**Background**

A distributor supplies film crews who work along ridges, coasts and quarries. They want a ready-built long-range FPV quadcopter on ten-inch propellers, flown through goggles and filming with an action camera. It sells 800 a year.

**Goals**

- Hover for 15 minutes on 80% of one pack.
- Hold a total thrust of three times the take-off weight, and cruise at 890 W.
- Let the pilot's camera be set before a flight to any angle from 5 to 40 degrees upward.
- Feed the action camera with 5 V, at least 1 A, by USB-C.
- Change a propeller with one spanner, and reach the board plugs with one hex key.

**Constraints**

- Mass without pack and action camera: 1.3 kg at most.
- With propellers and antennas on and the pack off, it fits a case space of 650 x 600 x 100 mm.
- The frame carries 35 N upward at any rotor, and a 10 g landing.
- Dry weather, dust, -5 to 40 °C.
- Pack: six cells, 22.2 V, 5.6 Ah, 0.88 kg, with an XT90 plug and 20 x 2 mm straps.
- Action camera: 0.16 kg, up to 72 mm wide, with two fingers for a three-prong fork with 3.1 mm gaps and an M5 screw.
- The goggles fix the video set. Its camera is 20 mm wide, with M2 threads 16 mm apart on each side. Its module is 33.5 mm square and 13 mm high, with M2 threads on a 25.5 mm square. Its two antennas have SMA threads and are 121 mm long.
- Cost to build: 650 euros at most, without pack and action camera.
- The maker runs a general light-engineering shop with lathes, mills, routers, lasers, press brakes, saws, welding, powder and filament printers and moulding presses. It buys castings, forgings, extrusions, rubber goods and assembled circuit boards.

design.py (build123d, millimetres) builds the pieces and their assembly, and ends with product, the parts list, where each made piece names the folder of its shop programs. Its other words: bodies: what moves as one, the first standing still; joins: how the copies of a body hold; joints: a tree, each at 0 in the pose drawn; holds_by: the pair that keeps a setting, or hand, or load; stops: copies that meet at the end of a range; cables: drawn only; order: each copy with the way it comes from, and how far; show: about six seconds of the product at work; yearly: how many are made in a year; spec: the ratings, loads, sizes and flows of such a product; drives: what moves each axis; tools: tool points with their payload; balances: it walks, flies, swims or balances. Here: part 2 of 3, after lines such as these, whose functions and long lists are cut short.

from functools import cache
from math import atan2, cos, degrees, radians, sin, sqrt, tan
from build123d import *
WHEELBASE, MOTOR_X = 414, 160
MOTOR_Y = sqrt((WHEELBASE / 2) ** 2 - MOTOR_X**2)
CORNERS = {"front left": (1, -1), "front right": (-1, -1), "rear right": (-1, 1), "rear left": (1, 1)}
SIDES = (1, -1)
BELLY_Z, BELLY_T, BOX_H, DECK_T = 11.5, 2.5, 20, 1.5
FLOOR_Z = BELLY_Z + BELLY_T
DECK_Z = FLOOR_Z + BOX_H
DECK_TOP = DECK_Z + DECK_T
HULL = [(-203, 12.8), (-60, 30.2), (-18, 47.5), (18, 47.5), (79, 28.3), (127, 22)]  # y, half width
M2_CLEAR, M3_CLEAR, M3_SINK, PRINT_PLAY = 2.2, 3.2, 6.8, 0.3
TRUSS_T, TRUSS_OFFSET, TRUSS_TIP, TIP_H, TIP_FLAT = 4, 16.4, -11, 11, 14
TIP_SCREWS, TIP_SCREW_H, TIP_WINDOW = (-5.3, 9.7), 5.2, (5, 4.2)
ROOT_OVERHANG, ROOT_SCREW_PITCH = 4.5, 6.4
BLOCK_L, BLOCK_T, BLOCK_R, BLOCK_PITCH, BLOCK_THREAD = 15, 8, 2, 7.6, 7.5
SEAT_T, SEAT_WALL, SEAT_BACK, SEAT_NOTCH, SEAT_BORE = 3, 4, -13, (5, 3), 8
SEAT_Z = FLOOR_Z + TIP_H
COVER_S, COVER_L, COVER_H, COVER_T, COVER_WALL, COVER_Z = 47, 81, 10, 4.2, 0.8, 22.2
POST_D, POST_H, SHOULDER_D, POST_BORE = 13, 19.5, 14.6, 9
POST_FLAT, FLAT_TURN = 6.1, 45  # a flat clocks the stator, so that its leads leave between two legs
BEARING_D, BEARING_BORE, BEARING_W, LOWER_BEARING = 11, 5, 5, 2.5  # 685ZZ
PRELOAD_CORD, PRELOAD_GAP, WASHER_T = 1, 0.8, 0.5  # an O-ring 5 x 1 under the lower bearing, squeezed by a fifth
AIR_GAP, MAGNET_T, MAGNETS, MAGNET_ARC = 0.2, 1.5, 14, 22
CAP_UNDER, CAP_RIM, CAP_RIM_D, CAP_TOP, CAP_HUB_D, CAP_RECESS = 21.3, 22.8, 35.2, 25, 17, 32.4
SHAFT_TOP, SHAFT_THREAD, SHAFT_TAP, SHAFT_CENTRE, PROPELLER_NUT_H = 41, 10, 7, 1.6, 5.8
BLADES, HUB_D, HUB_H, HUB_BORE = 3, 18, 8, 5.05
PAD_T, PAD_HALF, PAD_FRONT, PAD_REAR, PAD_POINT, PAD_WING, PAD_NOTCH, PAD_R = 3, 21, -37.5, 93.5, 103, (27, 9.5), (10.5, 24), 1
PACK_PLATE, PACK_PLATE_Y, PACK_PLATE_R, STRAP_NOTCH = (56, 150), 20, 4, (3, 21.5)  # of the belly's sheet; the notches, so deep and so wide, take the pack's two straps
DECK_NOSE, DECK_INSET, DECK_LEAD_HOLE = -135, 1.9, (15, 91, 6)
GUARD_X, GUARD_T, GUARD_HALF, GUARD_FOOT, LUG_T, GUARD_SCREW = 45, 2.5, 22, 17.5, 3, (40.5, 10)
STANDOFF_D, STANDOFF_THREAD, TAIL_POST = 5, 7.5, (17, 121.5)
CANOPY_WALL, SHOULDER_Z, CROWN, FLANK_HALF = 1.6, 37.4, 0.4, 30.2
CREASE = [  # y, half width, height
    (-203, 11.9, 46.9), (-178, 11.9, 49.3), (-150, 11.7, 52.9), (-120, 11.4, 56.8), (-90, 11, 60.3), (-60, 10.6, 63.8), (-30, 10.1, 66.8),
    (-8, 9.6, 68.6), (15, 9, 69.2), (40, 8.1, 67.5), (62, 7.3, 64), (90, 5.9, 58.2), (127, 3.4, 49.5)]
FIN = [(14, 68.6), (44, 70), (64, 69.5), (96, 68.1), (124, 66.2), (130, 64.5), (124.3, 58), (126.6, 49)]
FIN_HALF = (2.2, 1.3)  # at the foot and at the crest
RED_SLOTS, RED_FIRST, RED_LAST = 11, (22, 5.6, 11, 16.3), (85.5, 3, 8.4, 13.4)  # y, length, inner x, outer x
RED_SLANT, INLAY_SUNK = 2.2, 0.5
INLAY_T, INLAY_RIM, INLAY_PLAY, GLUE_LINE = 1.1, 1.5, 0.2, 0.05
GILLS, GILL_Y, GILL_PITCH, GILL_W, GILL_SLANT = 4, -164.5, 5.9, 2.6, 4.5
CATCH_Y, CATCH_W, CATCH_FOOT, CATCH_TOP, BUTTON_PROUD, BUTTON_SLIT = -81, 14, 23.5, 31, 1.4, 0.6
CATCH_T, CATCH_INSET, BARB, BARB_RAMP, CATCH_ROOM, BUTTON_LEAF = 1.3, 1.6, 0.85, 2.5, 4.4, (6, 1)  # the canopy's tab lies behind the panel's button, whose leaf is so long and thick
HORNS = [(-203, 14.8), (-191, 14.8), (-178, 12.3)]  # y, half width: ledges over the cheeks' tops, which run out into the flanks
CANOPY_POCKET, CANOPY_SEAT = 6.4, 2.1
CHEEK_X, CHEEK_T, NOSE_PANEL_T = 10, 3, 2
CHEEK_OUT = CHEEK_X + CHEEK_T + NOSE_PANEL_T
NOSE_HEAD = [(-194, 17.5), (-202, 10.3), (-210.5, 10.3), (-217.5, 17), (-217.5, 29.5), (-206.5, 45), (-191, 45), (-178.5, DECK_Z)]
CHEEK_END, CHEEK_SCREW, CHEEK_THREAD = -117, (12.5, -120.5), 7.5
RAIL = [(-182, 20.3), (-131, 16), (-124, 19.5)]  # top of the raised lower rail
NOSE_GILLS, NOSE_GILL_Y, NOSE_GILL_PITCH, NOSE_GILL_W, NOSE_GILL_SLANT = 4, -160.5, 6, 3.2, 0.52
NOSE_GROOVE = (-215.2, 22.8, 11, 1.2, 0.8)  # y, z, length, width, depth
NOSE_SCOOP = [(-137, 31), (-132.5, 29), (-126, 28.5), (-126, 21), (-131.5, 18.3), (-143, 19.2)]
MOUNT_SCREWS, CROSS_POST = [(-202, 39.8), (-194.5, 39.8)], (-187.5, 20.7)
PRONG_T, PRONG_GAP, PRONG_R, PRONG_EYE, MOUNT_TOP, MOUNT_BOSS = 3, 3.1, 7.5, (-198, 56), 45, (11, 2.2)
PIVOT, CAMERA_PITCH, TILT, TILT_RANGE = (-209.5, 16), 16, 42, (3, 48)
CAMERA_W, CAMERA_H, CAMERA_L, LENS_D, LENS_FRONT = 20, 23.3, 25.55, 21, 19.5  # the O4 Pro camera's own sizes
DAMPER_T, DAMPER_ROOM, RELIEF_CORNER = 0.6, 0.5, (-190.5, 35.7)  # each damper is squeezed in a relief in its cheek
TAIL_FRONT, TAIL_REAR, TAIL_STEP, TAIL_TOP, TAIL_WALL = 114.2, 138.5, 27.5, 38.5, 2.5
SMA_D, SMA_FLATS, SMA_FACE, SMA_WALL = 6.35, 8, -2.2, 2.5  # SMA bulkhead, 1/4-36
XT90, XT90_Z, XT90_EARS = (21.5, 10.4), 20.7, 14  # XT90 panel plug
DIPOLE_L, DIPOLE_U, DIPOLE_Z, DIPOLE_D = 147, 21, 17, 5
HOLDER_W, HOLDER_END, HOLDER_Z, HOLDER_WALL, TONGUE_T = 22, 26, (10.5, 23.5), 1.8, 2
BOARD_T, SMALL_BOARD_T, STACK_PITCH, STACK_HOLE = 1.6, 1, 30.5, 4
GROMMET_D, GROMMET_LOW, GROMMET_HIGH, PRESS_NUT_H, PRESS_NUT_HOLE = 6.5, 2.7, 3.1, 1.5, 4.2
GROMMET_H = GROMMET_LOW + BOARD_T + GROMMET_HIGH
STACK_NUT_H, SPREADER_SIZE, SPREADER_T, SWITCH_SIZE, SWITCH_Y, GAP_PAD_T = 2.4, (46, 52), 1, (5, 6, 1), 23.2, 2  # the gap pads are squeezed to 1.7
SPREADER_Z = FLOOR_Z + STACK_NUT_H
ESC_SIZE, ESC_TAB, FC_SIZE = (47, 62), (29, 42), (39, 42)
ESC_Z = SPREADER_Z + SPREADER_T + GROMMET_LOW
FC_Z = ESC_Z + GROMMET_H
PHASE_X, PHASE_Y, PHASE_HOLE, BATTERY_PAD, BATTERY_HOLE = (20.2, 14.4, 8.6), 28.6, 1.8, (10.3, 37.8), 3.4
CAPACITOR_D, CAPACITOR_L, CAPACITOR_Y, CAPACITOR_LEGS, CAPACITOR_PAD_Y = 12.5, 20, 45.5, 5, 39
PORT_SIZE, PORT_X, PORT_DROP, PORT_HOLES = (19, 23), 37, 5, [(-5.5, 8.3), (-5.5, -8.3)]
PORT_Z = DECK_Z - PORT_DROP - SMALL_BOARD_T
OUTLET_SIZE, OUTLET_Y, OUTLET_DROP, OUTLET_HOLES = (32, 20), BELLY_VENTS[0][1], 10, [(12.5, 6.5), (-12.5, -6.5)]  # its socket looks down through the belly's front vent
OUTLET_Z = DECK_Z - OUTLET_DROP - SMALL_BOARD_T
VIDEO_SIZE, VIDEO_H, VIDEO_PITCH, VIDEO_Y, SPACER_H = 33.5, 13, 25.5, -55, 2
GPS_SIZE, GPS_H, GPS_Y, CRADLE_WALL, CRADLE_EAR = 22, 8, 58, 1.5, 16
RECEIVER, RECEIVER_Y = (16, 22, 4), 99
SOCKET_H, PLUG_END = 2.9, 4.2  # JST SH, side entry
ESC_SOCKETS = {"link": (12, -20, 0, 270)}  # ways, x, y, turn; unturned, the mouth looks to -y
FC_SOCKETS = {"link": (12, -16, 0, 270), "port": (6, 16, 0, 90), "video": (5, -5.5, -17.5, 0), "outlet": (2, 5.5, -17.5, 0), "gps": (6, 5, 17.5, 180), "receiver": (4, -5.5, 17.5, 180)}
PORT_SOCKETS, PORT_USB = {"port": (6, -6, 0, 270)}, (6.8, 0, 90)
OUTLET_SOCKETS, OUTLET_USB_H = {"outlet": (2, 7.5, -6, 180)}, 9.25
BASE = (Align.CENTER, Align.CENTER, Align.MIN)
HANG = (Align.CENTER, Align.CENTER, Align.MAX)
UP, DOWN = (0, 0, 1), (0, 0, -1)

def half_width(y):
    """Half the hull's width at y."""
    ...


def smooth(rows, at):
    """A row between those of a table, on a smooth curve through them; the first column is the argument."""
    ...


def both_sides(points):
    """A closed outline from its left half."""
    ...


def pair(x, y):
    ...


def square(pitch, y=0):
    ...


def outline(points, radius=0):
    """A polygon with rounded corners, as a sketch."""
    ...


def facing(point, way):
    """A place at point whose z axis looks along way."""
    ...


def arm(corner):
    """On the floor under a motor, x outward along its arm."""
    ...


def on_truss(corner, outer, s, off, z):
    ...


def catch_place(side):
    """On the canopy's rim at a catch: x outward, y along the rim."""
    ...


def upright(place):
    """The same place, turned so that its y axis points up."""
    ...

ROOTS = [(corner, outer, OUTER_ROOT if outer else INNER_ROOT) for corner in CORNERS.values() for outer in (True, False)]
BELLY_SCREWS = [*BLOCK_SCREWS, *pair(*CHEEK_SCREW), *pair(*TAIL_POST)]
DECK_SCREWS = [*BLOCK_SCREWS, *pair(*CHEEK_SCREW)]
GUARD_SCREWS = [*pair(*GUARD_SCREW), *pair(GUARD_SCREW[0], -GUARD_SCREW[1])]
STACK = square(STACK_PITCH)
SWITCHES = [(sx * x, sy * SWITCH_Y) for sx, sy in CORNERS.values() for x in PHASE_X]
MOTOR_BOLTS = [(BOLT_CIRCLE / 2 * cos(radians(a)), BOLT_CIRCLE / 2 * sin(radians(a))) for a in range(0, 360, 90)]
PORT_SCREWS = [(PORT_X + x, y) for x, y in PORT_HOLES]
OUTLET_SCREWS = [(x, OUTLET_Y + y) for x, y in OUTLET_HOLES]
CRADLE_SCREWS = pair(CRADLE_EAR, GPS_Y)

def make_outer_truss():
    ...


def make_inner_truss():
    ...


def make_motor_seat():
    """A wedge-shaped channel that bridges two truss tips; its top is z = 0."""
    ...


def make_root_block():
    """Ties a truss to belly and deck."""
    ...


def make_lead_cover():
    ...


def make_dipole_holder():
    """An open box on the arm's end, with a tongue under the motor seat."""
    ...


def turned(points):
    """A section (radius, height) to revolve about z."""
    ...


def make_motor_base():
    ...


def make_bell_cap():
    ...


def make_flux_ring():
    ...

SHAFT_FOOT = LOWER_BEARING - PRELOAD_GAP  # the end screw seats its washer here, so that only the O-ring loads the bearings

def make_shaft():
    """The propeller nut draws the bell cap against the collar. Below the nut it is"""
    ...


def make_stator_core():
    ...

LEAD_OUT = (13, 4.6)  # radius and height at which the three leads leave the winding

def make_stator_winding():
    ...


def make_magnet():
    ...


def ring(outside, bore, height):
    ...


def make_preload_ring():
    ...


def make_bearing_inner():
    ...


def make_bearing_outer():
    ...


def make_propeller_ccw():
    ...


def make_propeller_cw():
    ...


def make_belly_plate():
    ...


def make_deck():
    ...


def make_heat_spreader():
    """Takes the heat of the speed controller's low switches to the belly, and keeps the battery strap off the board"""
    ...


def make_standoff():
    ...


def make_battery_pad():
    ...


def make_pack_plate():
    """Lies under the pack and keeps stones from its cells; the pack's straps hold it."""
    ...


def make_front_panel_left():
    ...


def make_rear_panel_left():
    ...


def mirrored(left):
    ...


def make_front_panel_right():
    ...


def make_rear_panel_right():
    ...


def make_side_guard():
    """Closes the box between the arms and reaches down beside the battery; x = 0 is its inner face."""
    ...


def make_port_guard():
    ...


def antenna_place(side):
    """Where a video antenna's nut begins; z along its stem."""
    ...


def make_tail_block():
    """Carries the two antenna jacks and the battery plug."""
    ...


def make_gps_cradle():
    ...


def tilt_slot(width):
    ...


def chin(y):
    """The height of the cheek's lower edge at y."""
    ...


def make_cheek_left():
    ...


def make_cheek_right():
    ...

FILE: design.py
def make_nose_panel_left():
    gap, top = 0.4, DECK_Z - 0.2
    (y0, z0), (y1, z1), (y2, z2) = RAIL
    edge = [*NOSE_HEAD[:-1], (NOSE_HEAD[-1][0], top), (y2 - gap, top), (y2 - gap, z2 + gap), (y1, z1 + gap + 0.1), (y0 - gap, z0 + gap), (y0 - gap, chin(y0 - gap))]
    front, rear = NOSE_SCOOP[-1][0], NOSE_SCOOP[2][0]
    with BuildPart() as part:
        with BuildSketch(Plane.YZ.offset(CHEEK_OUT)) as plate:
            add(outline(edge))
            fillet([v for v in plate.vertices() if v.X < y0 - 1 or v.X > y1 - 1 and v.Y < top - 1], 1.6)
            add(tilt_slot(4.2), mode=Mode.SUBTRACT)
            add(outline(NOSE_SCOOP, 0.8), mode=Mode.SUBTRACT)
            with Locations(PIVOT):
                Circle(2.15, mode=Mode.SUBTRACT)
            with Locations(*MOUNT_SCREWS, CROSS_POST):
                Circle(1.7, mode=Mode.SUBTRACT)
            for k in range(NOSE_GILLS):
                y, high, low = NOSE_GILL_Y + k * NOSE_GILL_PITCH, top - 1.6, 21 - k / 2
                foot = y - (high - low) * NOSE_GILL_SLANT
                add(outline([(foot, low), (foot + NOSE_GILL_W, low - 0.25), (y + NOSE_GILL_W, high), (y, high)], 0.5), mode=Mode.SUBTRACT)
        extrude(amount=-NOSE_PANEL_T)
        with BuildSketch(Plane.YZ.offset(CHEEK_OUT)):
            with Locations(NOSE_GROOVE[:2]):
                SlotOverall(*NOSE_GROOVE[2:4], rotation=90)
        extrude(amount=-NOSE_GROOVE[4], mode=Mode.SUBTRACT)
        with BuildPart(mode=Mode.PRIVATE) as ramp:  # the scoop's floor sinks inward and opens at its rear
            with BuildSketch(Plane.YZ.offset(CHEEK_OUT)):
                add(outline([(-138.2, 31.4), (rear - 1.5, 31.4), (rear - 1.5, 19.6), (-131.5, 17.3), (-144.2, 18.3)]))
            extrude(amount=-(CHEEK_OUT - CHEEK_X))
            extrude(outline([(CHEEK_OUT, front - 2), (CHEEK_OUT - 3.6, rear), (CHEEK_OUT - 4.8, rear), (CHEEK_OUT - 1.2, front - 2)]), DECK_Z, mode=Mode.INTERSECT)
        add(ramp.part)
    return part.part


def make_nose_panel_right():
    return mirrored(make_nose_panel_left())


MOUNT_BASE = [(-206.5, MOUNT_TOP), (-206.5, 42.5), (-202.6, 36), (-190.5, 36), (-188.5, 40), (-188.5, MOUNT_TOP)]
FORK_HALF = 1.5 * PRONG_T + PRONG_GAP


def prong_outline():
    y, z = PRONG_EYE
    with BuildSketch() as prong:
        with BuildLine():
            ThreePointArc((y - PRONG_R, z), (y, z + PRONG_R), (y + PRONG_R, z))
            Polyline((y + PRONG_R, z), MOUNT_BASE[-1], MOUNT_BASE[0], (y - PRONG_R, z))
        make_face()
    return prong.sketch


def make_action_mount():
    """The three-prong fork of an action camera: prongs 3, gaps 3.1, M5 clamp screw."""
    with BuildPart() as part:
        extrude(Plane.YZ * outline(MOUNT_BASE), CHEEK_X, both=True)
        for k in (-1, 0, 1):
            extrude(Plane.YZ.offset(k * (PRONG_T + PRONG_GAP)) * prong_outline(), PRONG_T / 2, both=True)
        with Locations(facing((-FORK_HALF, *PRONG_EYE), (-1, 0, 0))):
            Cylinder(MOUNT_BOSS[0] / 2, MOUNT_BOSS[1], align=BASE)
            Hole(2.5)  # M5
            with Locations((0, 0, -PRONG_T - 1)):
                Cylinder(2.65, 2 * FORK_HALF, align=HANG, mode=Mode.SUBTRACT)
        with Locations(*(facing((0, y, z), (1, 0, 0)) for y, z in MOUNT_SCREWS)):
            Hole(1.25)
        with Locations(*(facing((side * CHEEK_X, y, z), (side, 0, 0)) for side in SIDES for y, z in MOUNT_SCREWS)):
            Cylinder(1.5, CHEEK_THREAD, align=HANG, mode=Mode.SUBTRACT)  # M3
    return part.part


def make_camera_damper():
    with BuildPart() as part:
        with BuildSketch():
            with Locations((0, CAMERA_PITCH / 2)):
                SlotCenterToCenter(CAMERA_PITCH, 6, rotation=90)
        extrude(amount=DAMPER_T / 2, both=True)
        with Locations((0, 0), (0, CAMERA_PITCH)):
            Hole(M2_CLEAR / 2)
    return part.part


# ---- Canopy ----
def canopy_section(y, wall):
    """Skirt, hollow flank and crowned roof at y; with wall, the room inside."""
    rim, top = half_width(y), Vector(*smooth(CREASE, y))
    waist = rim if not HULL[1][0] < y < HULL[4][0] else FLANK_HALF + (HULL[4][1] - FLANK_HALF) * (y - HULL[1][0]) / (HULL[4][0] - HULL[1][0])
    foot = Vector(waist, SHOULDER_Z)
    line = [Vector(rim + 0.1, DECK_Z - wall), Vector(rim, SHOULDER_Z), top + (foot - top) * 0.72, top + (foot - top) * 0.36, top, Vector(0, top.Y)]
    normals = [(b - a).normalized().rotate(Axis.Z, 90) for a, b in zip(line, line[1:])]
    line = [p + (m + n) * (wall / (1 + m.dot(n))) for p, m, n in zip(line, [normals[0], *normals], [*normals, normals[-1]])]
    left, right = ([Vector(side * p.X, y, p.Y) for p in line] for side in SIDES)
    return Wire([Edge.make_line(left[0], left[1]), Edge.make_bezier(*left[1:5]), Edge.make_bezier(left[4], left[5] + Vector(0, 0, 2 * CROWN), right[4]),
                 Edge.make_bezier(*right[4:0:-1]), Edge.make_line(right[1], right[0]), Edge.make_line(right[0], left[0])])


@cache
def canopy_body(wall=0.0, first=0):
    """The canopy's skin as a solid, one loft from each corner of the rim to the next, from the first corner on."""
    stops = [y for y, _ in HULL]
    stops[0], stops[-1] = stops[0] - wall, stops[-1] - wall
    spans = []
    for y0, y1 in zip(stops[first:], stops[first + 1:]):
        count = max(round((y1 - y0) / 16), 3)
        spans.append(Solid.make_loft([canopy_section(y0 + (y1 - y0) * k / count, wall) for k in range(count + 1)]))
    return spans[0].fuse(*spans[1:])


def red_slots():
    slots = []
    for k in range(RED_SLOTS):
        t = k / (RED_SLOTS - 1)
        _, length, inner, outer = (a + (b - a) * t for a, b in zip(RED_FIRST, RED_LAST))
        y = RED_FIRST[0] + (RED_LAST[0] - RED_FIRST[0]) * t * (1.17 - 0.17 * t)  # the pitch closes up toward the tail
        slots.append([(outer, y), (outer, y + length), (inner, y + length + RED_SLANT), (inner, y + RED_SLANT)])
    return slots


def gill_slots():
    slots = []
    for k in range(GILLS):
        y = GILL_Y + k * GILL_PITCH
        inner, outer = 13.6 + 0.3 * k, half_width(y + GILL_SLANT) - 1
        slots.append([(inner, y), (outer, y + GILL_SLANT), (outer, y + GILL_SLANT + GILL_W), (inner, y + GILL_W)])
    return slots


@cache
def canopy_windows():
    """Openings that the mould's upper half forms."""
    with BuildPart() as windows:
        for side in SIDES:
            for points in (*red_slots(), *gill_slots()):
                with BuildSketch(Plane.XY.offset(SHOULDER_Z if points[0][1] < 0 else 44)):
                    add(outline([(side * x, y) for x, y in points]))
                extrude(amount=28, taper=-0.6)
        with Locations(*((x, y, DECK_TOP + CANOPY_SEAT) for x, y in pair(*TAIL_POST))):
            Cone(CANOPY_POCKET / 2, CANOPY_POCKET / 2 + 0.2, 10, align=BASE)
    return windows.part


@cache
def canopy_room():
    """The space under the canopy, less the screw bosses."""
    with BuildPart() as room:
        add(canopy_body(CANOPY_WALL))
        with Locations(*((x, y, DECK_TOP) for x, y in pair(*TAIL_POST))):
            Cone(4.5, 4.7, 10, align=BASE, mode=Mode.SUBTRACT)
        with Locations(Location((0, HULL[-1][0] - CANOPY_WALL, DECK_Z), (1, 0, 0))):  # draft on the tail wall
            Box(60, 4, 40, align=(Align.CENTER, Align.MIN, Align.CENTER), mode=Mode.SUBTRACT)
        with BuildSketch(Plane.YZ):  # clears the cheeks
            add(outline([(-210, 30), (NOSE_HEAD[-1][0] + 5.1, 30), (NOSE_HEAD[-2][0] + 0.2, MOUNT_TOP + 0.3), (-210, MOUNT_TOP + 0.3)]))
        extrude(amount=20, both=True)
        with BuildSketch(Plane.XY.offset(40)):  # clears the action camera mount
            add(outline(both_sides([(10.2, -210), (10.2, -188), (6.5, -184.7)])))
        extrude(amount=15)
    return room.part


@cache
def canopy_skin():
    with BuildPart() as skin:
        add(canopy_body())
        for y, half in HORNS:
            crease, top = smooth(CREASE, y)
            with BuildSketch(Plane.XZ.offset(-y)):
                add(outline(both_sides([(CHEEK_OUT + 0.3, DECK_TOP), (half, top - 0.6 - (HORNS[0][1] - half)), (crease - 0.4, top - 0.1)])))
        loft(ruled=True)
        with BuildPart():
            extrude(Plane.YZ * outline([*FIN, (FIN[-1][0] - 8, FIN[-1][1]), (FIN[0][0], FIN[0][1] - 3)]), FIN_HALF[0], both=True)
            extrude(Plane.XZ * outline(both_sides([(FIN_HALF[0] - 0.01, 48), (FIN_HALF[1], 71)])), 140, both=True, mode=Mode.INTERSECT)
    return skin.part


def catch_tab():
    """A tab behind the side panel, with a barb that snaps out into the panel's window; two fingers on the panels' buttons free the canopy."""
    face, back = -CATCH_INSET, -CATCH_INSET - CATCH_T
    barb = [(face + BARB, CATCH_TOP), (face + BARB - 0.1, CATCH_FOOT + BARB_RAMP), (face - 0.2, CATCH_FOOT)]
    root = [(back - 0.1, SHOULDER_Z + 2), (face + 0.5, SHOULDER_Z), (face + 0.5, DECK_Z), (face, DECK_Z), (face, CATCH_TOP)]
    with BuildPart() as tab:
        extrude(Plane.XZ * outline([*barb, (back + 0.2, CATCH_FOOT), *root]), CATCH_W / 2, both=True)
    return tab.part


def make_canopy():
    with BuildPart() as part:
        add(canopy_skin())
        add(canopy_room(), mode=Mode.SUBTRACT)
        with Locations(*(catch_place(side) for side in SIDES)):
            add(catch_tab())
        add(canopy_windows(), mode=Mode.SUBTRACT)
        with Locations(*((x, y, DECK_Z) for x, y in pair(*TAIL_POST))):
            Cylinder(1.7, 6, align=BASE, mode=Mode.SUBTRACT)
    return part.part


@cache
def make_vent_inlay_left():
    """A strip bonded inside the canopy, with a key that rises into each slot."""
    slots = red_slots()
    corners = [slots[0][3], slots[0][0], slots[-1][1], slots[-1][2]]
    strip = [(x + sx * INLAY_RIM, y + sy * INLAY_RIM) for (x, y), (sx, sy) in zip(corners, ((-1, -2), (1, -1), (1, 2), (-1, 1)))]
    with BuildPart() as keys:
        with BuildSketch(Plane.XY.offset(SHOULDER_Z)):
            for points in slots:
                add(outline(points))
            offset(amount=-INLAY_PLAY)
        extrude(amount=DECK_Z)
        add(canopy_body(INLAY_SUNK, 3), mode=Mode.INTERSECT)
    with BuildPart() as part:
        extrude(Plane.XY.offset(SHOULDER_Z) * outline(strip, 1), DECK_Z)
        add(canopy_body(CANOPY_WALL + GLUE_LINE, 3), mode=Mode.INTERSECT)
        add(keys.part)
        add(canopy_body(CANOPY_WALL + INLAY_T, 3), mode=Mode.SUBTRACT)
    return part.part


def make_vent_inlay_right():
    return mirrored(make_vent_inlay_left())


def board(size, thickness, holes, d, tab=None):
    with BuildPart() as part:
        with BuildSketch() as blank:
            Rectangle(*size)
            if tab:
                Rectangle(*tab, align=(Align.CENTER, Align.MIN))
            fillet(blank.vertices(), 1.5)
        extrude(amount=thickness)
        with Locations(*holes):
            Hole(d / 2)
    return part.part


def make_speed_controller():
    with BuildPart() as part:
        add(board(ESC_SIZE, BOARD_T, STACK, STACK_HOLE, ESC_TAB))
        with Locations(*((sx * x, sy * PHASE_Y) for sx, sy in CORNERS.values() for x in PHASE_X)):
            Hole(PHASE_HOLE / 2)
        with Locations(*pair(*BATTERY_PAD)):
            Hole(BATTERY_HOLE / 2)
    return part.part


def make_flight_controller():
    return board(FC_SIZE, BOARD_T, STACK, STACK_HOLE)


def make_port_board():
    return board(PORT_SIZE, SMALL_BOARD_T, PORT_HOLES, M2_CLEAR)


def make_outlet_board():
    return board(OUTLET_SIZE, SMALL_BOARD_T, OUTLET_HOLES, M2_CLEAR)


# ---- Bought units ----
CAMERA_BACK, CAMERA_FACE, CAMERA_THREAD, CAMERA_RIB, GLASS_SEAT = CAMERA_L - LENS_FRONT, -5, 4, (6, 0.5), -16.8


def make_camera():
    """Looks along -y; the origin lies between its two lower screws."""
    middle, low, high, (rib_w, rib_h) = CAMERA_PITCH / 2, (CAMERA_PITCH - CAMERA_H) / 2, (CAMERA_PITCH + CAMERA_H) / 2, CAMERA_RIB
    barrel = [(0, 0), (0, 8.4), (-7, 8.4), (-13.5, LENS_D / 2), (0.6 - LENS_FRONT, LENS_D / 2), (-LENS_FRONT, LENS_D / 2 - 0.6), (-LENS_FRONT, 9.2), (GLASS_SEAT, 8.4), (GLASS_SEAT, 0)]
    with BuildPart() as part:
        revolve(Plane.YZ * outline([(y, r + middle) for y, r in barrel]), Axis((0, 0, middle), (0, 1, 0)))
        with BuildSketch():  # the hood is cut back at its sides, and leaves a lip above and below
            add(outline(both_sides([(4.5, -LENS_FRONT), (8, 2 - LENS_FRONT), (CAMERA_W / 2 - 0.3, 2 - LENS_FRONT), (CAMERA_W / 2 - 0.3, 0)])))
        extrude(amount=CAMERA_H, both=True, mode=Mode.INTERSECT)
        with BuildSketch(Plane.YZ) as case:
            add(outline([(CAMERA_BACK, low), (CAMERA_BACK, high), (CAMERA_FACE, high), (CAMERA_FACE, low)]))
            chamfer(case.vertices().group_by(Axis.X)[-1], 2.5)
            fillet(case.vertices(), 1)
        extrude(amount=CAMERA_W / 2 - rib_h, both=True)
        with BuildSketch(Plane.YZ):
            with Locations((0, middle)):
                SlotCenterToCenter(CAMERA_PITCH, rib_w, rotation=90)
        extrude(amount=CAMERA_W / 2, both=True)
        with Locations(*(facing((side * CAMERA_W / 2, 0, z), (side, 0, 0)) for side in SIDES for z in (0, CAMERA_PITCH))):
            Cylinder(1, CAMERA_THREAD, align=HANG, mode=Mode.SUBTRACT)
    return part.part


def make_camera_glass():
    """A domed lens within a flat ring."""
    with BuildPart() as part:
        with BuildSketch(Plane.YZ):
            with BuildLine():
                Polyline((GLASS_SEAT - 1.4, 0), (GLASS_SEAT, 0), (GLASS_SEAT, 8.3), (GLASS_SEAT - 0.7, 8.3), (GLASS_SEAT - 0.7, 5.6), (GLASS_SEAT - 0.4, 5.3), (GLASS_SEAT - 0.4, 4.8))
                RadiusArc((GLASS_SEAT - 0.4, 4.8), (GLASS_SEAT - 1.4, 0), -13)
            make_face()
        revolve(axis=Axis.Y)
    return part.part


def make_video_module():
    with BuildPart() as part:
        with BuildSketch():
            RectangleRounded(VIDEO_SIZE, VIDEO_SIZE, 3)
        extrude(amount=VIDEO_H)
        with Locations((0, 0, VIDEO_H)):
            with GridLocations(3, 0, 7, 1):
                Box(1.5, VIDEO_SIZE, 1.5, align=HANG, mode=Mode.SUBTRACT)  # cooling fins
        with Locations(*square(VIDEO_PITCH)):
            Cylinder(1, 4.5, align=BASE, mode=Mode.SUBTRACT)
    return part.part


def hexagon(flats, z0, z1):
    with BuildPart() as part:
        with BuildSketch(Plane.XY.offset(z0)):
            RegularPolygon(flats / 2, 6, major_radius=False)
        extrude(amount=z1 - z0)
    return part.part


JACK_BACK, JACK_TIP, PLUG_L = -12, 5.4, 11


def make_antenna_jack():
    inside = SMA_FACE - SMA_WALL
    with BuildPart() as part:
        add(hexagon(SMA_FLATS, inside - 2, inside))
        revolve(turned([(0, JACK_BACK), (1.4, JACK_BACK), (1.4, inside), (SMA_D / 2, inside), (SMA_D / 2, JACK_TIP), (0, JACK_TIP)]), Axis.Z)
    return part.part


def make_jack_nut():
    with BuildPart() as part:
        add(hexagon(SMA_FLATS, SMA_FACE, SMA_FACE + 1.8))
        Hole(SMA_D / 2)
    return part.part


def make_antenna_plug():
    with BuildPart() as part:
        revolve(turned([(SMA_D / 2, 0), (3.9, 0), (3.9, PLUG_L - 1), (3.2, PLUG_L), (0, PLUG_L), (0, JACK_TIP), (SMA_D / 2, JACK_TIP)]), Axis.Z)
        add(hexagon(SMA_FLATS, JACK_TIP, PLUG_L - 1.5))
    return part.part


def make_video_antenna():
    neck, waist, end = 104, 113, 121
    with BuildPart() as part:
        revolve(turned([(0, PLUG_L), (3.1, PLUG_L), (2.9, 18), (2.6, 18), (2.5, 24), (2.2, 24), (2.1, 30), (1.6, 30), (1.6, neck - 1.5), (2.6, neck - 1.5), (2.6, neck + 1), (0, neck + 1)]), Axis.Z)
        corners = [(x, y, z) for z in (neck, end) for x, y in square(10.6)]
        add(ConvexPolyhedron([*corners, (11, 0, waist), (0, 11, waist), (-11, 0, waist), (0, -11, waist)], align=None, mode=Mode.PRIVATE))
    return part.part


def make_dipole():
    half = DIPOLE_L / 2
    side = [(DIPOLE_D / 2, 0), (DIPOLE_D / 2, 12), (1.5, 17), (0.7, 17), (0.7, half - 11), (1.5, half - 10.5), (1.9, half - 5), (1.7, half - 1), (0.8, half), (0, half)]
    with BuildPart() as part:
        revolve(turned([*((r, -z) for r, z in side[:0:-1]), *side[1:]]), Axis.Z)
    return part.part


def make_battery_plug():
    """XT90 for a panel; z = 0 is the panel's inner face."""
    w, h = XT90
    with BuildPart() as part:
        with Locations((0, 0, -9)):
            Box(w, h, 9 + TAIL_WALL, align=BASE)
        Box(2 * XT90_EARS + 6.6, h, 3.5, align=HANG)
        with Locations((0, 0, TAIL_WALL)):
            Box(w - 2, h - 2, 9, align=HANG, mode=Mode.SUBTRACT)
        with Locations(*((x, 0, -14) for x in (5.5, -5.5))):
            Cylinder(2.25, 15.5, align=BASE)
        with GridLocations(2 * XT90_EARS, 0, 2, 1):
            Hole(1.25)
    return part.part

def make_capacitor():
    """It lies on the belly; its legs are cranked up, toward -y, onto the speed controller."""
    wire = 0.45
    rise = ESC_Z + BOARD_T + wire - FLOOR_Z - CAPACITOR_D / 2
    with BuildPart() as leg:
        with BuildLine(Plane.YZ):
            FilletPolyline((0, 0), (0, -0.8), (-rise, -0.8 - rise), (-rise, CAPACITOR_PAD_Y - CAPACITOR_Y - 2), radius=1)
        with BuildSketch():
            Circle(wire)
        sweep()
    with BuildPart() as part:
        Cylinder(CAPACITOR_D / 2, CAPACITOR_L, align=BASE)
        fillet(part.edges().filter_by(GeomType.CIRCLE), 0.8)
        with GridLocations(CAPACITOR_LEGS, 0, 2, 1):
            add(leg.part)
    return part.part


def make_power_switch():
    """SON 5 x 6, as it hangs under its board."""
    with BuildPart() as part:
        Box(*SWITCH_SIZE, align=HANG)
    return part.part


def make_gap_pad():
    """It covers one channel's three low switches."""
    with BuildPart() as part:
        Box(PHASE_X[0] - PHASE_X[-1] + SWITCH_SIZE[0], SWITCH_SIZE[1] - 0.5, GAP_PAD_T, align=BASE)
    return part.part


def make_gps_module():
    with BuildPart() as part:
        Box(GPS_SIZE, GPS_SIZE, GPS_H / 2, align=BASE)
        with BuildSketch():
            RectangleRounded(18, 18, 2)  # ceramic patch
        extrude(amount=GPS_H)
    return part.part


def make_receiver():
    with BuildPart() as part:
        Box(*RECEIVER, align=BASE)
        fillet(part.edges().filter_by(Axis.Y), 1)
    return part.part


def make_grommet():
    r, waist = GROMMET_D / 2, STACK_HOLE / 2
    with BuildPart() as part:
        revolve(turned([(1.5, 0), (r, 0), (r, GROMMET_LOW), (waist, GROMMET_LOW), (waist, GROMMET_LOW + BOARD_T), (r, GROMMET_LOW + BOARD_T), (r, GROMMET_H), (1.5, GROMMET_H)]), Axis.Z)
    return part.part


def make_socket(ways):
    """A JST SH socket; the mouth looks to -y."""
    with BuildPart() as part:
        with Locations((0, -0.45)):
            Box(ways + 2, 4.3, SOCKET_H, align=BASE)
        with Locations((0, 1 - PLUG_END, SOCKET_H / 2)):
            Box(ways + 1.2, 2, 2.2)
    return part.part


def make_usb_socket():
    """USB-C receptacle, 8.94 x 3.2; the mouth looks to -y."""
    with BuildPart() as part:
        with BuildSketch(Plane.XZ):
            with Locations((0, 1.6)):
                RectangleRounded(8.94, 3.2, 1.3)
        extrude(amount=3.67, both=True)
        with BuildSketch(Plane.XZ.offset(3.67)):
            with Locations((0, 1.6)):
                RectangleRounded(8.34, 2.56, 1.1)
                Rectangle(6.7, 0.7, mode=Mode.SUBTRACT)
        extrude(amount=-6.2, mode=Mode.SUBTRACT)
    return part.part


def make_outlet_socket():
    """Upright USB-C receptacle, 8.94 x 3.2, as it hangs under its board; the mouth looks down."""
    with BuildPart() as part:
        with BuildSketch():
            RectangleRounded(8.94, 3.2, 1.3)
        extrude(amount=-OUTLET_USB_H)
        with BuildSketch(Plane.XY.offset(-OUTLET_USB_H)):
            RectangleRounded(8.34, 2.56, 1.1)
            Rectangle(6.7, 0.7, mode=Mode.SUBTRACT)
        extrude(amount=6.2, mode=Mode.SUBTRACT)
    return part.part


# ---- Fasteners ----
def screw(head, d, length, key, top, deep):
    with BuildPart() as part:
        with BuildSketch(Plane.XZ):
            with BuildLine():
                Polyline((head[-1][0], top), (0, top), (0, -length), (0.38 * d, -length), (d / 2, 0.12 * d - length), *head[:-1])
                if head[-1][2]:
                    RadiusArc(head[-2], (head[-1][0], top), -head[-1][2])
                else:
                    Line(head[-2], (head[-1][0], top))
            make_face()
        revolve(axis=Axis.Z)
        add(hexagon(key, top - deep, top), mode=Mode.SUBTRACT)
    return part.part


def make_button_screw(d, length):
    """ISO 7380."""
    r, high, key = {3: (2.85, 1.65, 2), 2.5: (2.35, 1.4, 1.5)}[d]
    return screw([(d / 2, 0), (r, 0), (r, 0.25), (0.62 * key, high, 1.1 * d)], d, length, key, high, 0.65 * high)


def make_pan_screw(length):
    """ISO 7045, M2."""
    return screw([(1, 0), (2, 0), (2, 0.7), (1.2, 1.6, 2)], 2, length, 1.3, 1.6, 0.9)


def make_cap_screw(length):
    """ISO 4762, M2."""
    return screw([(1, 0), (1.9, 0), (1.9, 1.8), (1.75, 2, 0)], 2, length, 1.5, 2, 1.1)


def make_flat_screw(length):
    """ISO 10642, M3."""
    return screw([(1.5, -1.86), (3.36, 0, 0)], 3, length, 2, 0, 1.1)


def make_nut(d, flats, high, collar=0):
    with BuildPart() as part:
        add(hexagon(flats, 0, high))
        if collar:
            Cylinder(flats / 2 - 0.15, high + collar, align=BASE)
        Hole(d / 2)
    return part.part


def make_propeller_nut():
    """A low flanged locknut, M5; two full turns of the shaft's thread stand out of its nylon ring."""
    with BuildPart() as part:
        revolve(turned([(0, 0), (5.9, 0), (5.9, 0.8), (4, 1.6), (3.9, PROPELLER_NUT_H - 0.6), (3.3, PROPELLER_NUT_H), (0, PROPELLER_NUT_H)]), Axis.Z)
        add(hexagon(8, 0, PROPELLER_NUT_H - 1.3))
        Hole(2.5)
    return part.part


def make_press_nut():
    with BuildPart() as part:
        Cylinder(3.15, PRESS_NUT_H, align=BASE)
        Cylinder(PRESS_NUT_HOLE / 2, 0.9, align=HANG)
        Hole(1.5)
    return part.part


# ---- Where the copies stand ----
ARMS = [arm(corner) for corner in CORNERS.values()]
MOTORS = [place * Pos(0, 0, SEAT_Z) for place in ARMS]
STATORS = [place * Rot(0, 0, 180 + FLAT_TURN * sx * sy) for place, (sx, sy) in zip(MOTORS, CORNERS.values())]  # the leads leave toward the inner truss
ROTORS = [Location((sx * MOTOR_X, sy * MOTOR_Y, SEAT_Z), 0 if sx * sy < 0 else 180) for sx, sy in CORNERS.values()]
REAR_ARMS = ARMS[2:]
TRUSS_FACE = TRUSS_OFFSET + TRUSS_T
TIP_PLACES = [on_truss(c, outer, s, TRUSS_FACE, FLOOR_Z + TIP_SCREW_H) for c, outer, _ in ROOTS for s in TIP_SCREWS]
ROOT_PLACES = [on_truss(c, outer, s, TRUSS_FACE, FLOOR_Z + BOX_H / 2 + k * ROOT_SCREW_PITCH / 2) for c, outer, s in ROOTS for k in SIDES]
BOLT_PLACES = [place * facing((x, y, -SEAT_T), DOWN) for k, place in enumerate(MOTORS) for x, y in MOTOR_BOLTS[k > 1:]]
CAMERA_AT = Pos(0, *PIVOT) * Rot(-TILT, 0, 0)
PLUG_AT = Pos(0, TAIL_REAR - TAIL_WALL, XT90_Z) * Rot(-90, 0, 0)
ESC_AT, FC_AT, PORT_AT, OUTLET_AT = Pos(0, 0, ESC_Z), Pos(0, 0, FC_Z), Pos(PORT_X, 0, PORT_Z), Pos(0, OUTLET_Y, OUTLET_Z)
SOCKETS = [(name, use, ways, at * Location((x, y, t), turn)) for name, at, t, sockets in (
    ("Speed controller", ESC_AT, BOARD_T, ESC_SOCKETS), ("Flight controller", FC_AT, BOARD_T, FC_SOCKETS), ("Port board", PORT_AT, SMALL_BOARD_T, PORT_SOCKETS),
    ("Outlet board", OUTLET_AT, SMALL_BOARD_T, OUTLET_SOCKETS)) for use, (ways, x, y, turn) in sockets.items()]
SOCKET_WAYS = sorted({ways for _, _, ways, _ in SOCKETS})

if __name__ == "__main__":
    outer_truss, inner_truss, seat, block, cover, holder = make_outer_truss(), make_inner_truss(), make_motor_seat(), make_root_block(), make_lead_cover(), make_dipole_holder()
    motor_base, core, winding, outer_ring, inner_ring = make_motor_base(), make_stator_core(), make_stator_winding(), make_bearing_outer(), make_bearing_inner()
    cap, flux_ring, magnet, shaft, prop_nut = make_bell_cap(), make_flux_ring(), make_magnet(), make_shaft(), make_propeller_nut()
    ccw, cw, standoff, damper, dipole, grommet = make_propeller_ccw(), make_propeller_cw(), make_standoff(), make_camera_damper(), make_dipole(), make_grommet()
    jack, jack_nut, antenna_plug, antenna = make_antenna_jack(), make_jack_nut(), make_antenna_plug(), make_video_antenna()
    m3 = {length: make_button_screw(3, length) for length in (6, 8, 10, 30)}
    m2 = {length: make_pan_screw(length) for length in (6, 8, 10, 16)}
    socket = {ways: make_socket(ways) for ways in SOCKET_WAYS}
    flat_screw, cap_screw, plug_screw, press_nut, washer = make_flat_screw(8), make_cap_screw(6), make_button_screw(2.5, 6), make_press_nut(), ring(7, 3.2, WASHER_T)
    stack_nut, lock_nut, m2_nut, preload_ring = make_nut(3, 5.5, STACK_NUT_H), make_nut(3, 5.5, 2.4, 1.6), make_nut(2, 4, 1.6), make_preload_ring()
    short_spacer, long_spacer, outlet_spacer = (ring(4, M2_CLEAR, height) for height in (SPACER_H, PORT_DROP, OUTLET_DROP))
    switch, gap_pad = make_power_switch(), make_gap_pad()
    bearing_heights = (LOWER_BEARING, POST_H - BEARING_W)
    assembly = Compound(children=[
        Pos(0, 0, BELLY_Z) * make_belly_plate(),  # Belly plate-1
        Pos(0, 0, DECK_Z) * make_deck(),  # Deck-1
        make_canopy(),  # Canopy-1
        make_vent_inlay_left(),  # Vent inlay left-1
        make_vent_inlay_right(),  # Vent inlay right-1
        Pos(0, 0, BELLY_Z - PAD_T) * make_battery_pad(),  # Battery pad-1
        Pos(0, PACK_PLATE_Y, BELLY_Z - PAD_T - BELLY_T) * make_pack_plate(),  # Pack plate-1
        *[upright(on_truss(c, True, 0, TRUSS_OFFSET + TRUSS_T / 2, FLOOR_Z)) * outer_truss for c in CORNERS.values()],  # Outer truss
        *[upright(on_truss(c, False, 0, TRUSS_OFFSET + TRUSS_T / 2, FLOOR_Z)) * inner_truss for c in CORNERS.values()],  # Inner truss
        *[place * seat for place in MOTORS],  # Motor seat
        *[on_truss(c, outer, s, TRUSS_OFFSET - BLOCK_T / 2, FLOOR_Z + BOX_H / 2) * block for c, outer, s in ROOTS],  # Root block
        *[on_truss(c, False, COVER_S, TRUSS_OFFSET - COVER_T / 2, COVER_Z) * cover for c in CORNERS.values()],  # Lead cover
        *[place * m3[8] for place in TIP_PLACES],  # Tip screw
        *[place * m3[10] for place in ROOT_PLACES],  # Root screw
        *[facing((x, y, BELLY_Z + 0.04), DOWN) * flat_screw for x, y in BELLY_SCREWS],  # Belly screw
        *[Pos(x, y, DECK_TOP) * m3[8] for x, y in DECK_SCREWS],  # Deck screw
        *[Pos(x, y, DECK_TOP + CANOPY_SEAT) * m3[10] for x, y in pair(*TAIL_POST)],  # Canopy screw
        *[Pos(x, y, FLOOR_Z) * standoff for x, y in pair(*TAIL_POST)],  # Standoff
        facing((-CHEEK_X, *CROSS_POST), (1, 0, 0)) * standoff,  # Standoff-3
        *[place * Rot(0, 0, -FLAT_TURN) * motor_base for place in STATORS],  # Motor base
        *[place * core for place in STATORS],  # Stator core
        *[place * winding for place in STATORS],  # Stator winding
        *[place * Pos(0, 0, z) * outer_ring for place in MOTORS for z in bearing_heights],  # Bearing outer ring
        *[place * Pos(0, 0, z) * inner_ring for place in ROTORS for z in bearing_heights],  # Bearing inner ring
        *[place * cap for place in ROTORS],  # Bell cap
        *[place * flux_ring for place in ROTORS],  # Flux ring
        *[place * Rot(0, 0, (k + 0.5) * 360 / MAGNETS - MAGNET_ARC / 2) * magnet for place in ROTORS for k in range(MAGNETS)],  # Magnet
        *[place * shaft for place in ROTORS],  # Shaft
        *[place * Pos(0, 0, SHAFT_FOOT + PRELOAD_GAP / 2) * preload_ring for place in ROTORS],  # Preload ring
        *[place * Pos(0, 0, SHAFT_FOOT - WASHER_T) * washer for place in ROTORS],  # Shaft washer
        *[place * facing((0, 0, SHAFT_FOOT - WASHER_T), DOWN) * m3[6] for place in ROTORS],  # Shaft screw
        *[place * Pos(0, 0, CAP_TOP) * ccw for place in ROTORS[::2]],  # Propeller CCW
        *[place * Pos(0, 0, CAP_TOP) * cw for place in ROTORS[1::2]],  # Propeller CW
        *[place * Pos(0, 0, CAP_TOP + HUB_H) * prop_nut for place in ROTORS],  # Propeller nut
        *[place * m3[8] for place in BOLT_PLACES],  # Motor screw
        *[place * holder for place in REAR_ARMS],  # Dipole holder
        *[place * facing((*MOTOR_BOLTS[0], -SEAT_T - TONGUE_T), DOWN) * m3[10] for place in MOTORS[2:]],  # Holder screw
        *[place * facing((DIPOLE_U, 0, DIPOLE_Z), (0, 1, 0)) * dipole for place in REAR_ARMS],  # Dipole
        Pos(0, 0, FLOOR_Z) * make_front_panel_left(),  # Front panel left-1
        Pos(0, 0, FLOOR_Z) * make_front_panel_right(),  # Front panel right-1
        Pos(0, 0, FLOOR_Z) * make_rear_panel_left(),  # Rear panel left-1
        Pos(0, 0, FLOOR_Z) * make_rear_panel_right(),  # Rear panel right-1
        Pos(GUARD_X, 0, 0) * make_port_guard(),  # Port guard-1
        Location((-GUARD_X, 0, 0), 180) * make_side_guard(),  # Side guard-1
        *[Pos(x, y, FLOOR_Z) * press_nut for x, y in GUARD_SCREWS],  # Press nut
        *[facing((x, y, BELLY_Z - LUG_T + 0.04), DOWN) * flat_screw for x, y in GUARD_SCREWS],  # Guard screw
        make_cheek_left(),  # Cheek left-1
        make_cheek_right(),  # Cheek right-1
        make_nose_panel_left(),  # Nose panel left-1
        make_nose_panel_right(),  # Nose panel right-1
        make_action_mount(),  # Action mount-1
        *[facing((side * CHEEK_OUT, y, z), (side, 0, 0)) * m3[10] for side in SIDES for y, z in (*MOUNT_SCREWS, CROSS_POST)],  # Nose screw
        CAMERA_AT * make_camera(),  # Camera-1
        CAMERA_AT * Pos(0, 0, CAMERA_PITCH / 2) * make_camera_glass(),  # Camera glass-1
        *[CAMERA_AT * Plane.YZ.offset(side * (CAMERA_W + DAMPER_ROOM) / 2).location * damper for side in SIDES],  # Camera damper
        *[CAMERA_AT * facing((side * (CHEEK_X + CHEEK_T), 0, z), (side, 0, 0)) * cap_screw for side in SIDES for z in (0, CAMERA_PITCH)],  # Camera screw
        make_tail_block(),  # Tail block-1
        *[antenna_place(side) * jack for side in SIDES],  # Antenna jack
        *[antenna_place(side) * jack_nut for side in SIDES],  # Jack nut
        *[antenna_place(side) * antenna_plug for side in SIDES],  # Antenna plug
        *[antenna_place(side) * antenna for side in SIDES],  # Video antenna
        PLUG_AT * make_battery_plug(),  # Battery plug-1
        *[PLUG_AT * Pos(side * XT90_EARS, 0, TAIL_WALL) * plug_screw for side in SIDES],  # Plug screw
        ESC_AT * make_speed_controller(),  # Speed controller-1
        FC_AT * make_flight_controller(),  # Flight controller-1
        Pos(0, CAPACITOR_Y, FLOOR_Z + CAPACITOR_D / 2) * Rot(-90, 0, 0) * make_capacitor(),  # Capacitor-1
        *[facing((x, y, BELLY_Z), DOWN) * m3[30] for x, y in STACK],  # Stack screw
        *[Pos(x, y, FLOOR_Z) * stack_nut for x, y in STACK],  # Stack nut
        Pos(0, 0, SPREADER_Z) * make_heat_spreader(),  # Heat spreader-1
        *[Pos(sx * PHASE_X[1], sy * SWITCH_Y, SPREADER_Z + SPREADER_T) * gap_pad for sx, sy in CORNERS.values()],  # Gap pad
        *[Pos(x, y, ESC_Z) * switch for x, y in SWITCHES],  # Power switch
        *[Pos(x, y, z - GROMMET_LOW) * grommet for z in (ESC_Z, FC_Z) for x, y in STACK],  # Grommet
        *[Pos(x, y, FC_Z + BOARD_T + GROMMET_HIGH) * lock_nut for x, y in STACK],  # Stack locknut
        Pos(0, VIDEO_Y, FLOOR_Z + SPACER_H) * make_video_module(),  # Video module-1
        *[Pos(x, y, FLOOR_Z) * short_spacer for x, y in square(VIDEO_PITCH, VIDEO_Y)],  # Short spacer
        *[facing((x, y, BELLY_Z), DOWN) * m2[8] for x, y in square(VIDEO_PITCH, VIDEO_Y)],  # Video screw
        PORT_AT * make_port_board(),  # Port board-1
        *[Pos(x, y, DECK_Z - PORT_DROP) * long_spacer for x, y in PORT_SCREWS],  # Long spacer
        *[Pos(x, y, DECK_TOP) * m2[10] for x, y in PORT_SCREWS],  # Port screw
        OUTLET_AT * make_outlet_board(),  # Outlet board-1
        *[Pos(x, y, DECK_Z - OUTLET_DROP) * outlet_spacer for x, y in OUTLET_SCREWS],  # Outlet spacer
        *[Pos(x, y, DECK_TOP) * m2[16] for x, y in OUTLET_SCREWS],  # Outlet screw
        OUTLET_AT * make_outlet_socket(),  # Outlet socket-1
        PORT_AT * Location((*PORT_USB[:2], SMALL_BOARD_T), PORT_USB[2]) * make_usb_socket(),  # USB socket-1
        *[place * socket[2] for _, _, ways, place in SOCKETS if ways == 2],  # Socket 2-way
        *[place * socket[4] for _, _, ways, place in SOCKETS if ways == 4],  # Socket 4-way
        *[place * socket[5] for _, _, ways, place in SOCKETS if ways == 5],  # Socket 5-way
        *[place * socket[6] for _, _, ways, place in SOCKETS if ways == 6],  # Socket 6-way
        *[place * socket[12] for _, _, ways, place in SOCKETS if ways == 12],  # Socket 12-way
        Pos(0, GPS_Y, DECK_TOP) * make_gps_cradle(),  # GPS cradle-1
        Pos(0, GPS_Y, DECK_TOP + CRADLE_WALL) * make_gps_module(),  # GPS module-1
        *[Pos(x, y, DECK_TOP + 2) * m2[6] for x, y in CRADLE_SCREWS],  # Cradle screw
        *[facing((x, y, z), DOWN) * m2_nut for z, places in ((PORT_Z, PORT_SCREWS), (OUTLET_Z, OUTLET_SCREWS), (DECK_Z, CRADLE_SCREWS)) for x, y in places],  # Small nut
        Pos(0, RECEIVER_Y, DECK_TOP) * make_receiver(),  # Receiver-1
    ])


# ---- Cables ----
def cable(d, finish, points, start, end, bodies=("frame", "frame")):
    """A cable through points, leaving along start and arriving along end."""
    points = [Vector(p) for p in points]
    ways = [Vector(start), *((b - a).normalized() + (c - b).normalized() for a, b, c in zip(points, points[1:], points[2:])), Vector(end)]
    on = [bodies[0], *["frame"] * (len(points) - 2), bodies[1]]
    return {"d": d, "finish": finish, "through": [[body, [round(v, 2) for v in p], [round(v, 3) for v in way.normalized()]] for body, p, way in zip(on, points, ways)]}


def point(place, x=0, y=0, z=0):
    return (place * Pos(x, y, z)).position


def mouth(name, use):
    """Where a cable leaves a board's plug, and which way."""
    place = next(place for n, u, _, place in SOCKETS if (n, u) == (name, use))
    return point(place, 0, -PLUG_END, SOCKET_H / 2), -Plane(place).y_dir


def motor_leads(corner, stator):
    sx, sy = corner
    leads = []
    for k, pad in enumerate(PHASE_X):
        z, inside, landed = COVER_Z + (k - 1) * 2.4, TRUSS_OFFSET - COVER_T / 2, ESC_Z + BOARD_T + LEAD_D / 2
        covered = [(s, inside, z) for s in (COVER_S - 3, COVER_S + 5, COVER_S + COVER_L - 5, COVER_S + COVER_L + 2)]
        along = [(20, 9.6 + 2.2 * k, 26 + 0.9 * k), (32, inside - 0.2 - 0.5 * (2 - k), z + 1), *covered, (139, inside - 0.9, z + 0.5), (148, 10, z + 1.6), (156.5, 6, z + 2.7)]
        points = [point(stator, LEAD_OUT[0], -sx * sy * (1 - k) * 2.3, LEAD_OUT[1]), *(on_truss(corner, False, *p).position for p in along),
                  (sx * 30, sy * (PHASE_Y + 2.4), z + 3.1), *([(sx * PHASE_X[0], sy * PHASE_Y, z + 2.9)] if k else []), (sx * pad, sy * PHASE_Y, landed)]
        leads.append(cable(LEAD_D, "black rubber", points, Plane(stator).x_dir, (-sx, 0, -0.45 * min(k, 1))))
    return leads


def dipole_lead(corner):
    side, low, close = corner[0], FLOOR_Z + 1.1, TRUSS_OFFSET - 1
    along = [(134, 9.6, low), (128, close - 0.7, low), (121, close, low), (114, close, low), (40, close, low), (30, close - 0.6, low), (14, 9, low + 0.6)]
    x, y, _ = DECK_LEAD_HOLE
    points = [(side * RECEIVER[0] / 2, y, DECK_TOP + 2.5), (side * x, y, DECK_Z), (side * 15.5, 93, 22), (side * 22.5, 97.4, low + 0.6), *(on_truss(corner, True, *p).position for p in along),
              point(arm(corner), 9, 0, DIPOLE_Z - 0.6), point(arm(corner), DIPOLE_U - DIPOLE_D / 2, 0, DIPOLE_Z)]
    return cable(COAX_D, "black rubber", points, (side, 0, 0), Plane(arm(corner)).x_dir)


def ribbon(name, use, between, end, feeds=1):
    """One wire for each way of a board's plug; end is where they arrive, and the way out of there; so many feed, and as many return."""
    ways, place = next((ways, place) for n, u, ways, place in SOCKETS if (n, u) == (name, use))
    (a, out), (b, back) = mouth(name, use), end
    finishes = [*["red rubber"] * feeds, *["black rubber"] * feeds, *["grey rubber"] * (ways - 2 * feeds)]
    return [cable(WIRE_D, finish, [Vector(p) + Plane(place).x_dir * (k - (ways - 1) / 2) for p in (a, *between, b)], out, -Vector(back)) for k, finish in enumerate(finishes)]


def folded(corners, start, end):
    """Points along a ribbon that is bent round corners (x, z), between the mouths start and end."""
    with BuildLine() as way:
        FilletPolyline(start[0], *((x, 0, z) for x, z in corners), end[0], radius=RIBBON_BEND)
    steps = round(way.wire().length / 2)
    return [way.wire() @ (k / steps) for k in range(1, steps)], end


LEAD_D, BATTERY_LEAD_D, WIRE_D, COAX_D = 2.2, 5.5, 0.8, 1.1  # 16 AWG in FEP, 10 AWG in silicone, 28 AWG, micro coaxial
VIDEO_BACK, VIDEO_MIDDLE = VIDEO_Y + VIDEO_SIZE / 2, FLOOR_Z + SPACER_H + VIDEO_H / 2
CAMERA_SLACK = [(5.5, -170, 31), (-5.5, -149, 20.5), (5.5, -128, 30), (-3, -110, 22), (0, -92, 29.5)]  # waves that give 15 of slack; the tilt takes 10
RIBBON_BEND, ESC_MOUTH, FC_MOUTH, PORT_MOUTH = 2.65, *(z + t + SOCKET_H / 2 for z, t in ((ESC_Z, BOARD_T), (FC_Z, BOARD_T), (PORT_Z, SMALL_BOARD_T)))
LINK_LOOP = [(-27.5, ESC_MOUTH), (-27.5, FC_MOUTH)]
PORT_LOOP = [(22.9, FC_MOUTH), (22.9, 25), (28.5, 19.4), (42, 19.4), (42, 25), (24.1, 25), (24.1, PORT_MOUTH)]  # 55 long: it is plugged in with the deck held above the frame
cables = [
    *(lead for corner, stator in zip(CORNERS.values(), STATORS) for lead in motor_leads(corner, stator)),
    *(dipole_lead(corner) for corner in list(CORNERS.values())[2:]),
    *(cable(BATTERY_LEAD_D, finish, [(side * BATTERY_PAD[0], BATTERY_PAD[1], ESC_Z + BOARD_T + BATTERY_LEAD_D / 2), (side * 9.8, 64, 23), (side * 3.8, 93, 21),
                                     (side * 3.4, 105, XT90_Z), point(PLUG_AT, side * 5.5, 0, -14)], (0, 1, 0), (0, 1, 0)) for side, finish in zip(SIDES, ("red rubber", "black rubber"))),
    *(cable(COAX_D, "black rubber", [(side * 11, VIDEO_BACK, VIDEO_MIDDLE + 3), (side * 21.5, -20, 32), (side * 21.5, -8, 32.6), (side * 21.5, 18, 32.6), (side * 10, 48, 31), (side * 4, 98, 29), (side * 4.5, 110, 28.6),
                                     point(antenna_place(side), 0, 0, JACK_BACK)], (0, 1, 0.2), Plane(antenna_place(side)).z_dir) for side in SIDES),
    cable(2, "black rubber", [point(CAMERA_AT, 0, CAMERA_BACK, CAMERA_PITCH + 0.5), (0, -186, 26), *CAMERA_SLACK, (0, VIDEO_Y - VIDEO_SIZE / 2, VIDEO_MIDDLE + 4)],
          Plane(CAMERA_AT * Rot(40, 0, 0)).y_dir, (0, 1, 0), ("camera", "frame")),
    *ribbon("Speed controller", "link", *folded(LINK_LOOP, mouth("Speed controller", "link"), mouth("Flight controller", "link")), feeds=3),
    *ribbon("Flight controller", "port", *folded(PORT_LOOP, mouth("Flight controller", "port"), mouth("Port board", "port"))),
    *ribbon("Flight controller", "video", [], ((-4, VIDEO_BACK, VIDEO_MIDDLE + 3), (0, 1, 0))),
    *ribbon("Flight controller", "outlet", [(6, -40, 31.3), (7.5, -70, 31.3)], mouth("Outlet board", "outlet")),
    *ribbon("Flight controller", "gps", [(3, 31, DECK_Z + 1)], ((0, GPS_Y - GPS_SIZE / 2, DECK_TOP + CRADLE_WALL + 2), (0, -1, 0))),
    *ribbon("Flight controller", "receiver", [(-4, 66, 31), (-4, 79, DECK_Z + 1)], ((-3, RECEIVER_Y - RECEIVER[1] / 2, DECK_TOP + 2.2), (0, -1, 0))),
]


# ---- The product ----
def copies(name, *numbers):
    return [f"{name}-{n}" for n in numbers]


def run(name, first, count):
    return copies(name, *range(first, first + count))


def put(names, way=None, travel=30):
    return {"put": names, **({"from": [round(v, 4) for v in way], "travel": travel} if way else {})}


def made(names, material, finish, **more):
    return {name: {"folder": name.lower().replace(" ", "_"), "material": material, "finish": finish, **more} for name in names}


def thread(male, d, pitch, start, end):
    return {"male": male, "d": d, "pitch": pitch, "from": list(start), "to": list(end)}


def socket_copies(name):
    return [f"Socket {ways}-way-{sum(w == ways for _, _, w, _ in SOCKETS[:k + 1])}" for k, (n, _, ways, _) in enumerate(SOCKETS) if n == name]


def propeller_copy(n):
    return f"Propeller {'CCW' if n % 2 else 'CW'}-{(n + 1) // 2}"


def bearing(n):
    return [f"Bearing outer ring-{n}", f"Bearing inner ring-{n}"]


def rotor_copies(n):
    return [*(f"{name}-{n}" for name in ("Bell cap", "Flux ring", "Shaft", "Preload ring", "Shaft washer", "Shaft screw", "Propeller nut")), propeller_copy(n),
            *run("Bearing inner ring", 2 * n - 1, 2), *run("Magnet", MAGNETS * (n - 1) + 1, MAGNETS)]


def motor_joins(n):
    return [[f"Stator core-{n}", f"Motor base-{n}", "glue"], [f"Flux ring-{n}", f"Bell cap-{n}", "press"], [f"Shaft-{n}", f"Bell cap-{n}", "press"],
            [f"Shaft screw-{n}", f"Shaft-{n}", "glue"],  # thread lock
            *([name, f"Motor base-{n}", "press"] for name in run("Bearing outer ring", 2 * n - 1, 2)),
            *([name, f"Flux ring-{n}", "glue"] for name in run("Magnet", MAGNETS * (n - 1) + 1, MAGNETS)),
            [f"Lead cover-{n}", f"Inner truss-{n}", "glue"]]


def arm_steps(n):
    corner = list(CORNERS.values())[n - 1]
    steps = [put([f"Motor seat-{n}"])]
    for k, name in enumerate(("Outer truss", "Inner truss")):
        out, first = Plane(on_truss(corner, not k, 0, 0, 0)).z_dir, 4 * (n - 1) + 2 * k + 1
        steps += [put([f"{name}-{n}"], out), put(run("Tip screw", first, 2), out), put([f"Root block-{2 * n - 1 + k}"], UP), put(run("Root screw", first, 2), out)]
    steps += [put([f"Lead cover-{n}"], UP), put([f"@motor {n}"], UP, 50)]
    if n > 2:
        steps += [put(run("Motor screw", 3 * n, 3), DOWN), put([f"Dipole holder-{n - 2}"], DOWN), put([f"Holder screw-{n - 2}"], DOWN), put([f"Dipole-{n - 2}"], Plane(arm(corner)).y_dir, 100)]
    else:
        steps += [put(run("Motor screw", 4 * n - 3, 4), DOWN)]
    return [
        {"group": f"bell {n}", "steps": [put([f"Bell cap-{n}"]), put([f"Shaft-{n}"], DOWN), put([f"Flux ring-{n}"], DOWN), put(run("Magnet", MAGNETS * (n - 1) + 1, MAGNETS), DOWN)]},
        {"group": f"motor {n}", "steps": [put([f"Motor base-{n}"]), put(bearing(2 * n - 1), DOWN), put(bearing(2 * n), UP), put([f"Stator core-{n}", f"Stator winding-{n}"], UP),
                                          put([f"@bell {n}"], UP), put([f"Preload ring-{n}"], DOWN), put([f"Shaft washer-{n}"], DOWN), put([f"Shaft screw-{n}"], DOWN)]},
        {"group": f"arm {n}", "steps": steps}]


LEFT, RIGHT, REAR = (1, 0, 0), (-1, 0, 0), (0, 1, 0)
INLAYS = ["Vent inlay left-1", "Vent inlay right-1"]
STEMS = [Plane(antenna_place(side)).z_dir for side in SIDES]
GREY_ALUMINIUM, BLACK_ALUMINIUM, NYLON, BLACK_STEEL = ("aluminium 6061-T6", "#3c3d40 anodised"), ("aluminium 6061-T6", "#202124 anodised"), ("PA12", "#28282a plastic"), "blackened steel"
GLASS_NYLON, STATOR, CAMERA, ANTENNA = ("PA6-GF30", "#737578 plastic"), "wound brushless motor stator 3110, 12 slots, 900 rpm/V, 25 V 55 A", "O4 Pro flight camera with the 200 mm lead", "5.8 GHz video antenna 100 mm, SMA"
SMA_PITCH = 0.706
KT, RATED_AMPS, PEAK_AMPS, KV, VOLTS = 0.0106, 30, 55, 900, 22.2

product = {
    "name": "Ten-inch long-range FPV quadcopter",
    "yearly": 800,
    "pieces": {
        **made(["Belly plate", "Deck", "Outer truss", "Inner truss", "Pack plate"], *GREY_ALUMINIUM),
        **made(["Motor seat", "Root block", "Standoff", "Motor base", "Bell cap", "Cheek left", "Cheek right", "Action mount"], *BLACK_ALUMINIUM),
        **made(["Front panel left", "Front panel right", "Rear panel left", "Rear panel right", "Port guard", "Side guard", "Nose panel left", "Nose panel right",
                "Tail block", "Dipole holder", "GPS cradle"], *NYLON),
        **made(["Speed controller", "Flight controller", "Port board", "Outlet board"], "FR4", "#15171a plastic"),
        **made(["Propeller CCW", "Propeller CW"], *GLASS_NYLON),
        **made(["Heat spreader"], "aluminium 5052-H32", BLACK_ALUMINIUM[1]),
        **made(["Lead cover"], "PC", "#4a4b4e plastic"),
        **made(["Canopy"], "ASA", "#2a2a2c plastic"),
        **made(["Vent inlay left", "Vent inlay right"], "PA12", "#e0101a plastic"),
        **made(["Battery pad"], "rubber", "black rubber"),
        **made(["Camera damper"], "silicone", "black rubber"),
        **made(["Flux ring"], "mild steel S235", "#1b1b1d paint"),
        **made(["Shaft"], "stainless steel 420", "stainless steel",
               threads=[thread(True, 5, 0.8, (0, 0, SHAFT_TOP - SHAFT_THREAD), (0, 0, SHAFT_TOP)), thread(False, 3, 0.5, (0, 0, SHAFT_FOOT), (0, 0, SHAFT_FOOT + SHAFT_TAP))]),

        "Stator core": {"bought": STATOR, "material": "electrical steel M270-35A", "finish": "#27362b paint", "grams": 26},
        "Stator winding": {"bought": STATOR, "material": "copper", "finish": "#8f4a18 paint", "grams": 17},
        "Magnet": {"bought": "neodymium arc magnet N52H 10 x 6.3 x 1.5", "finish": "nickel", "grams": 0.7},
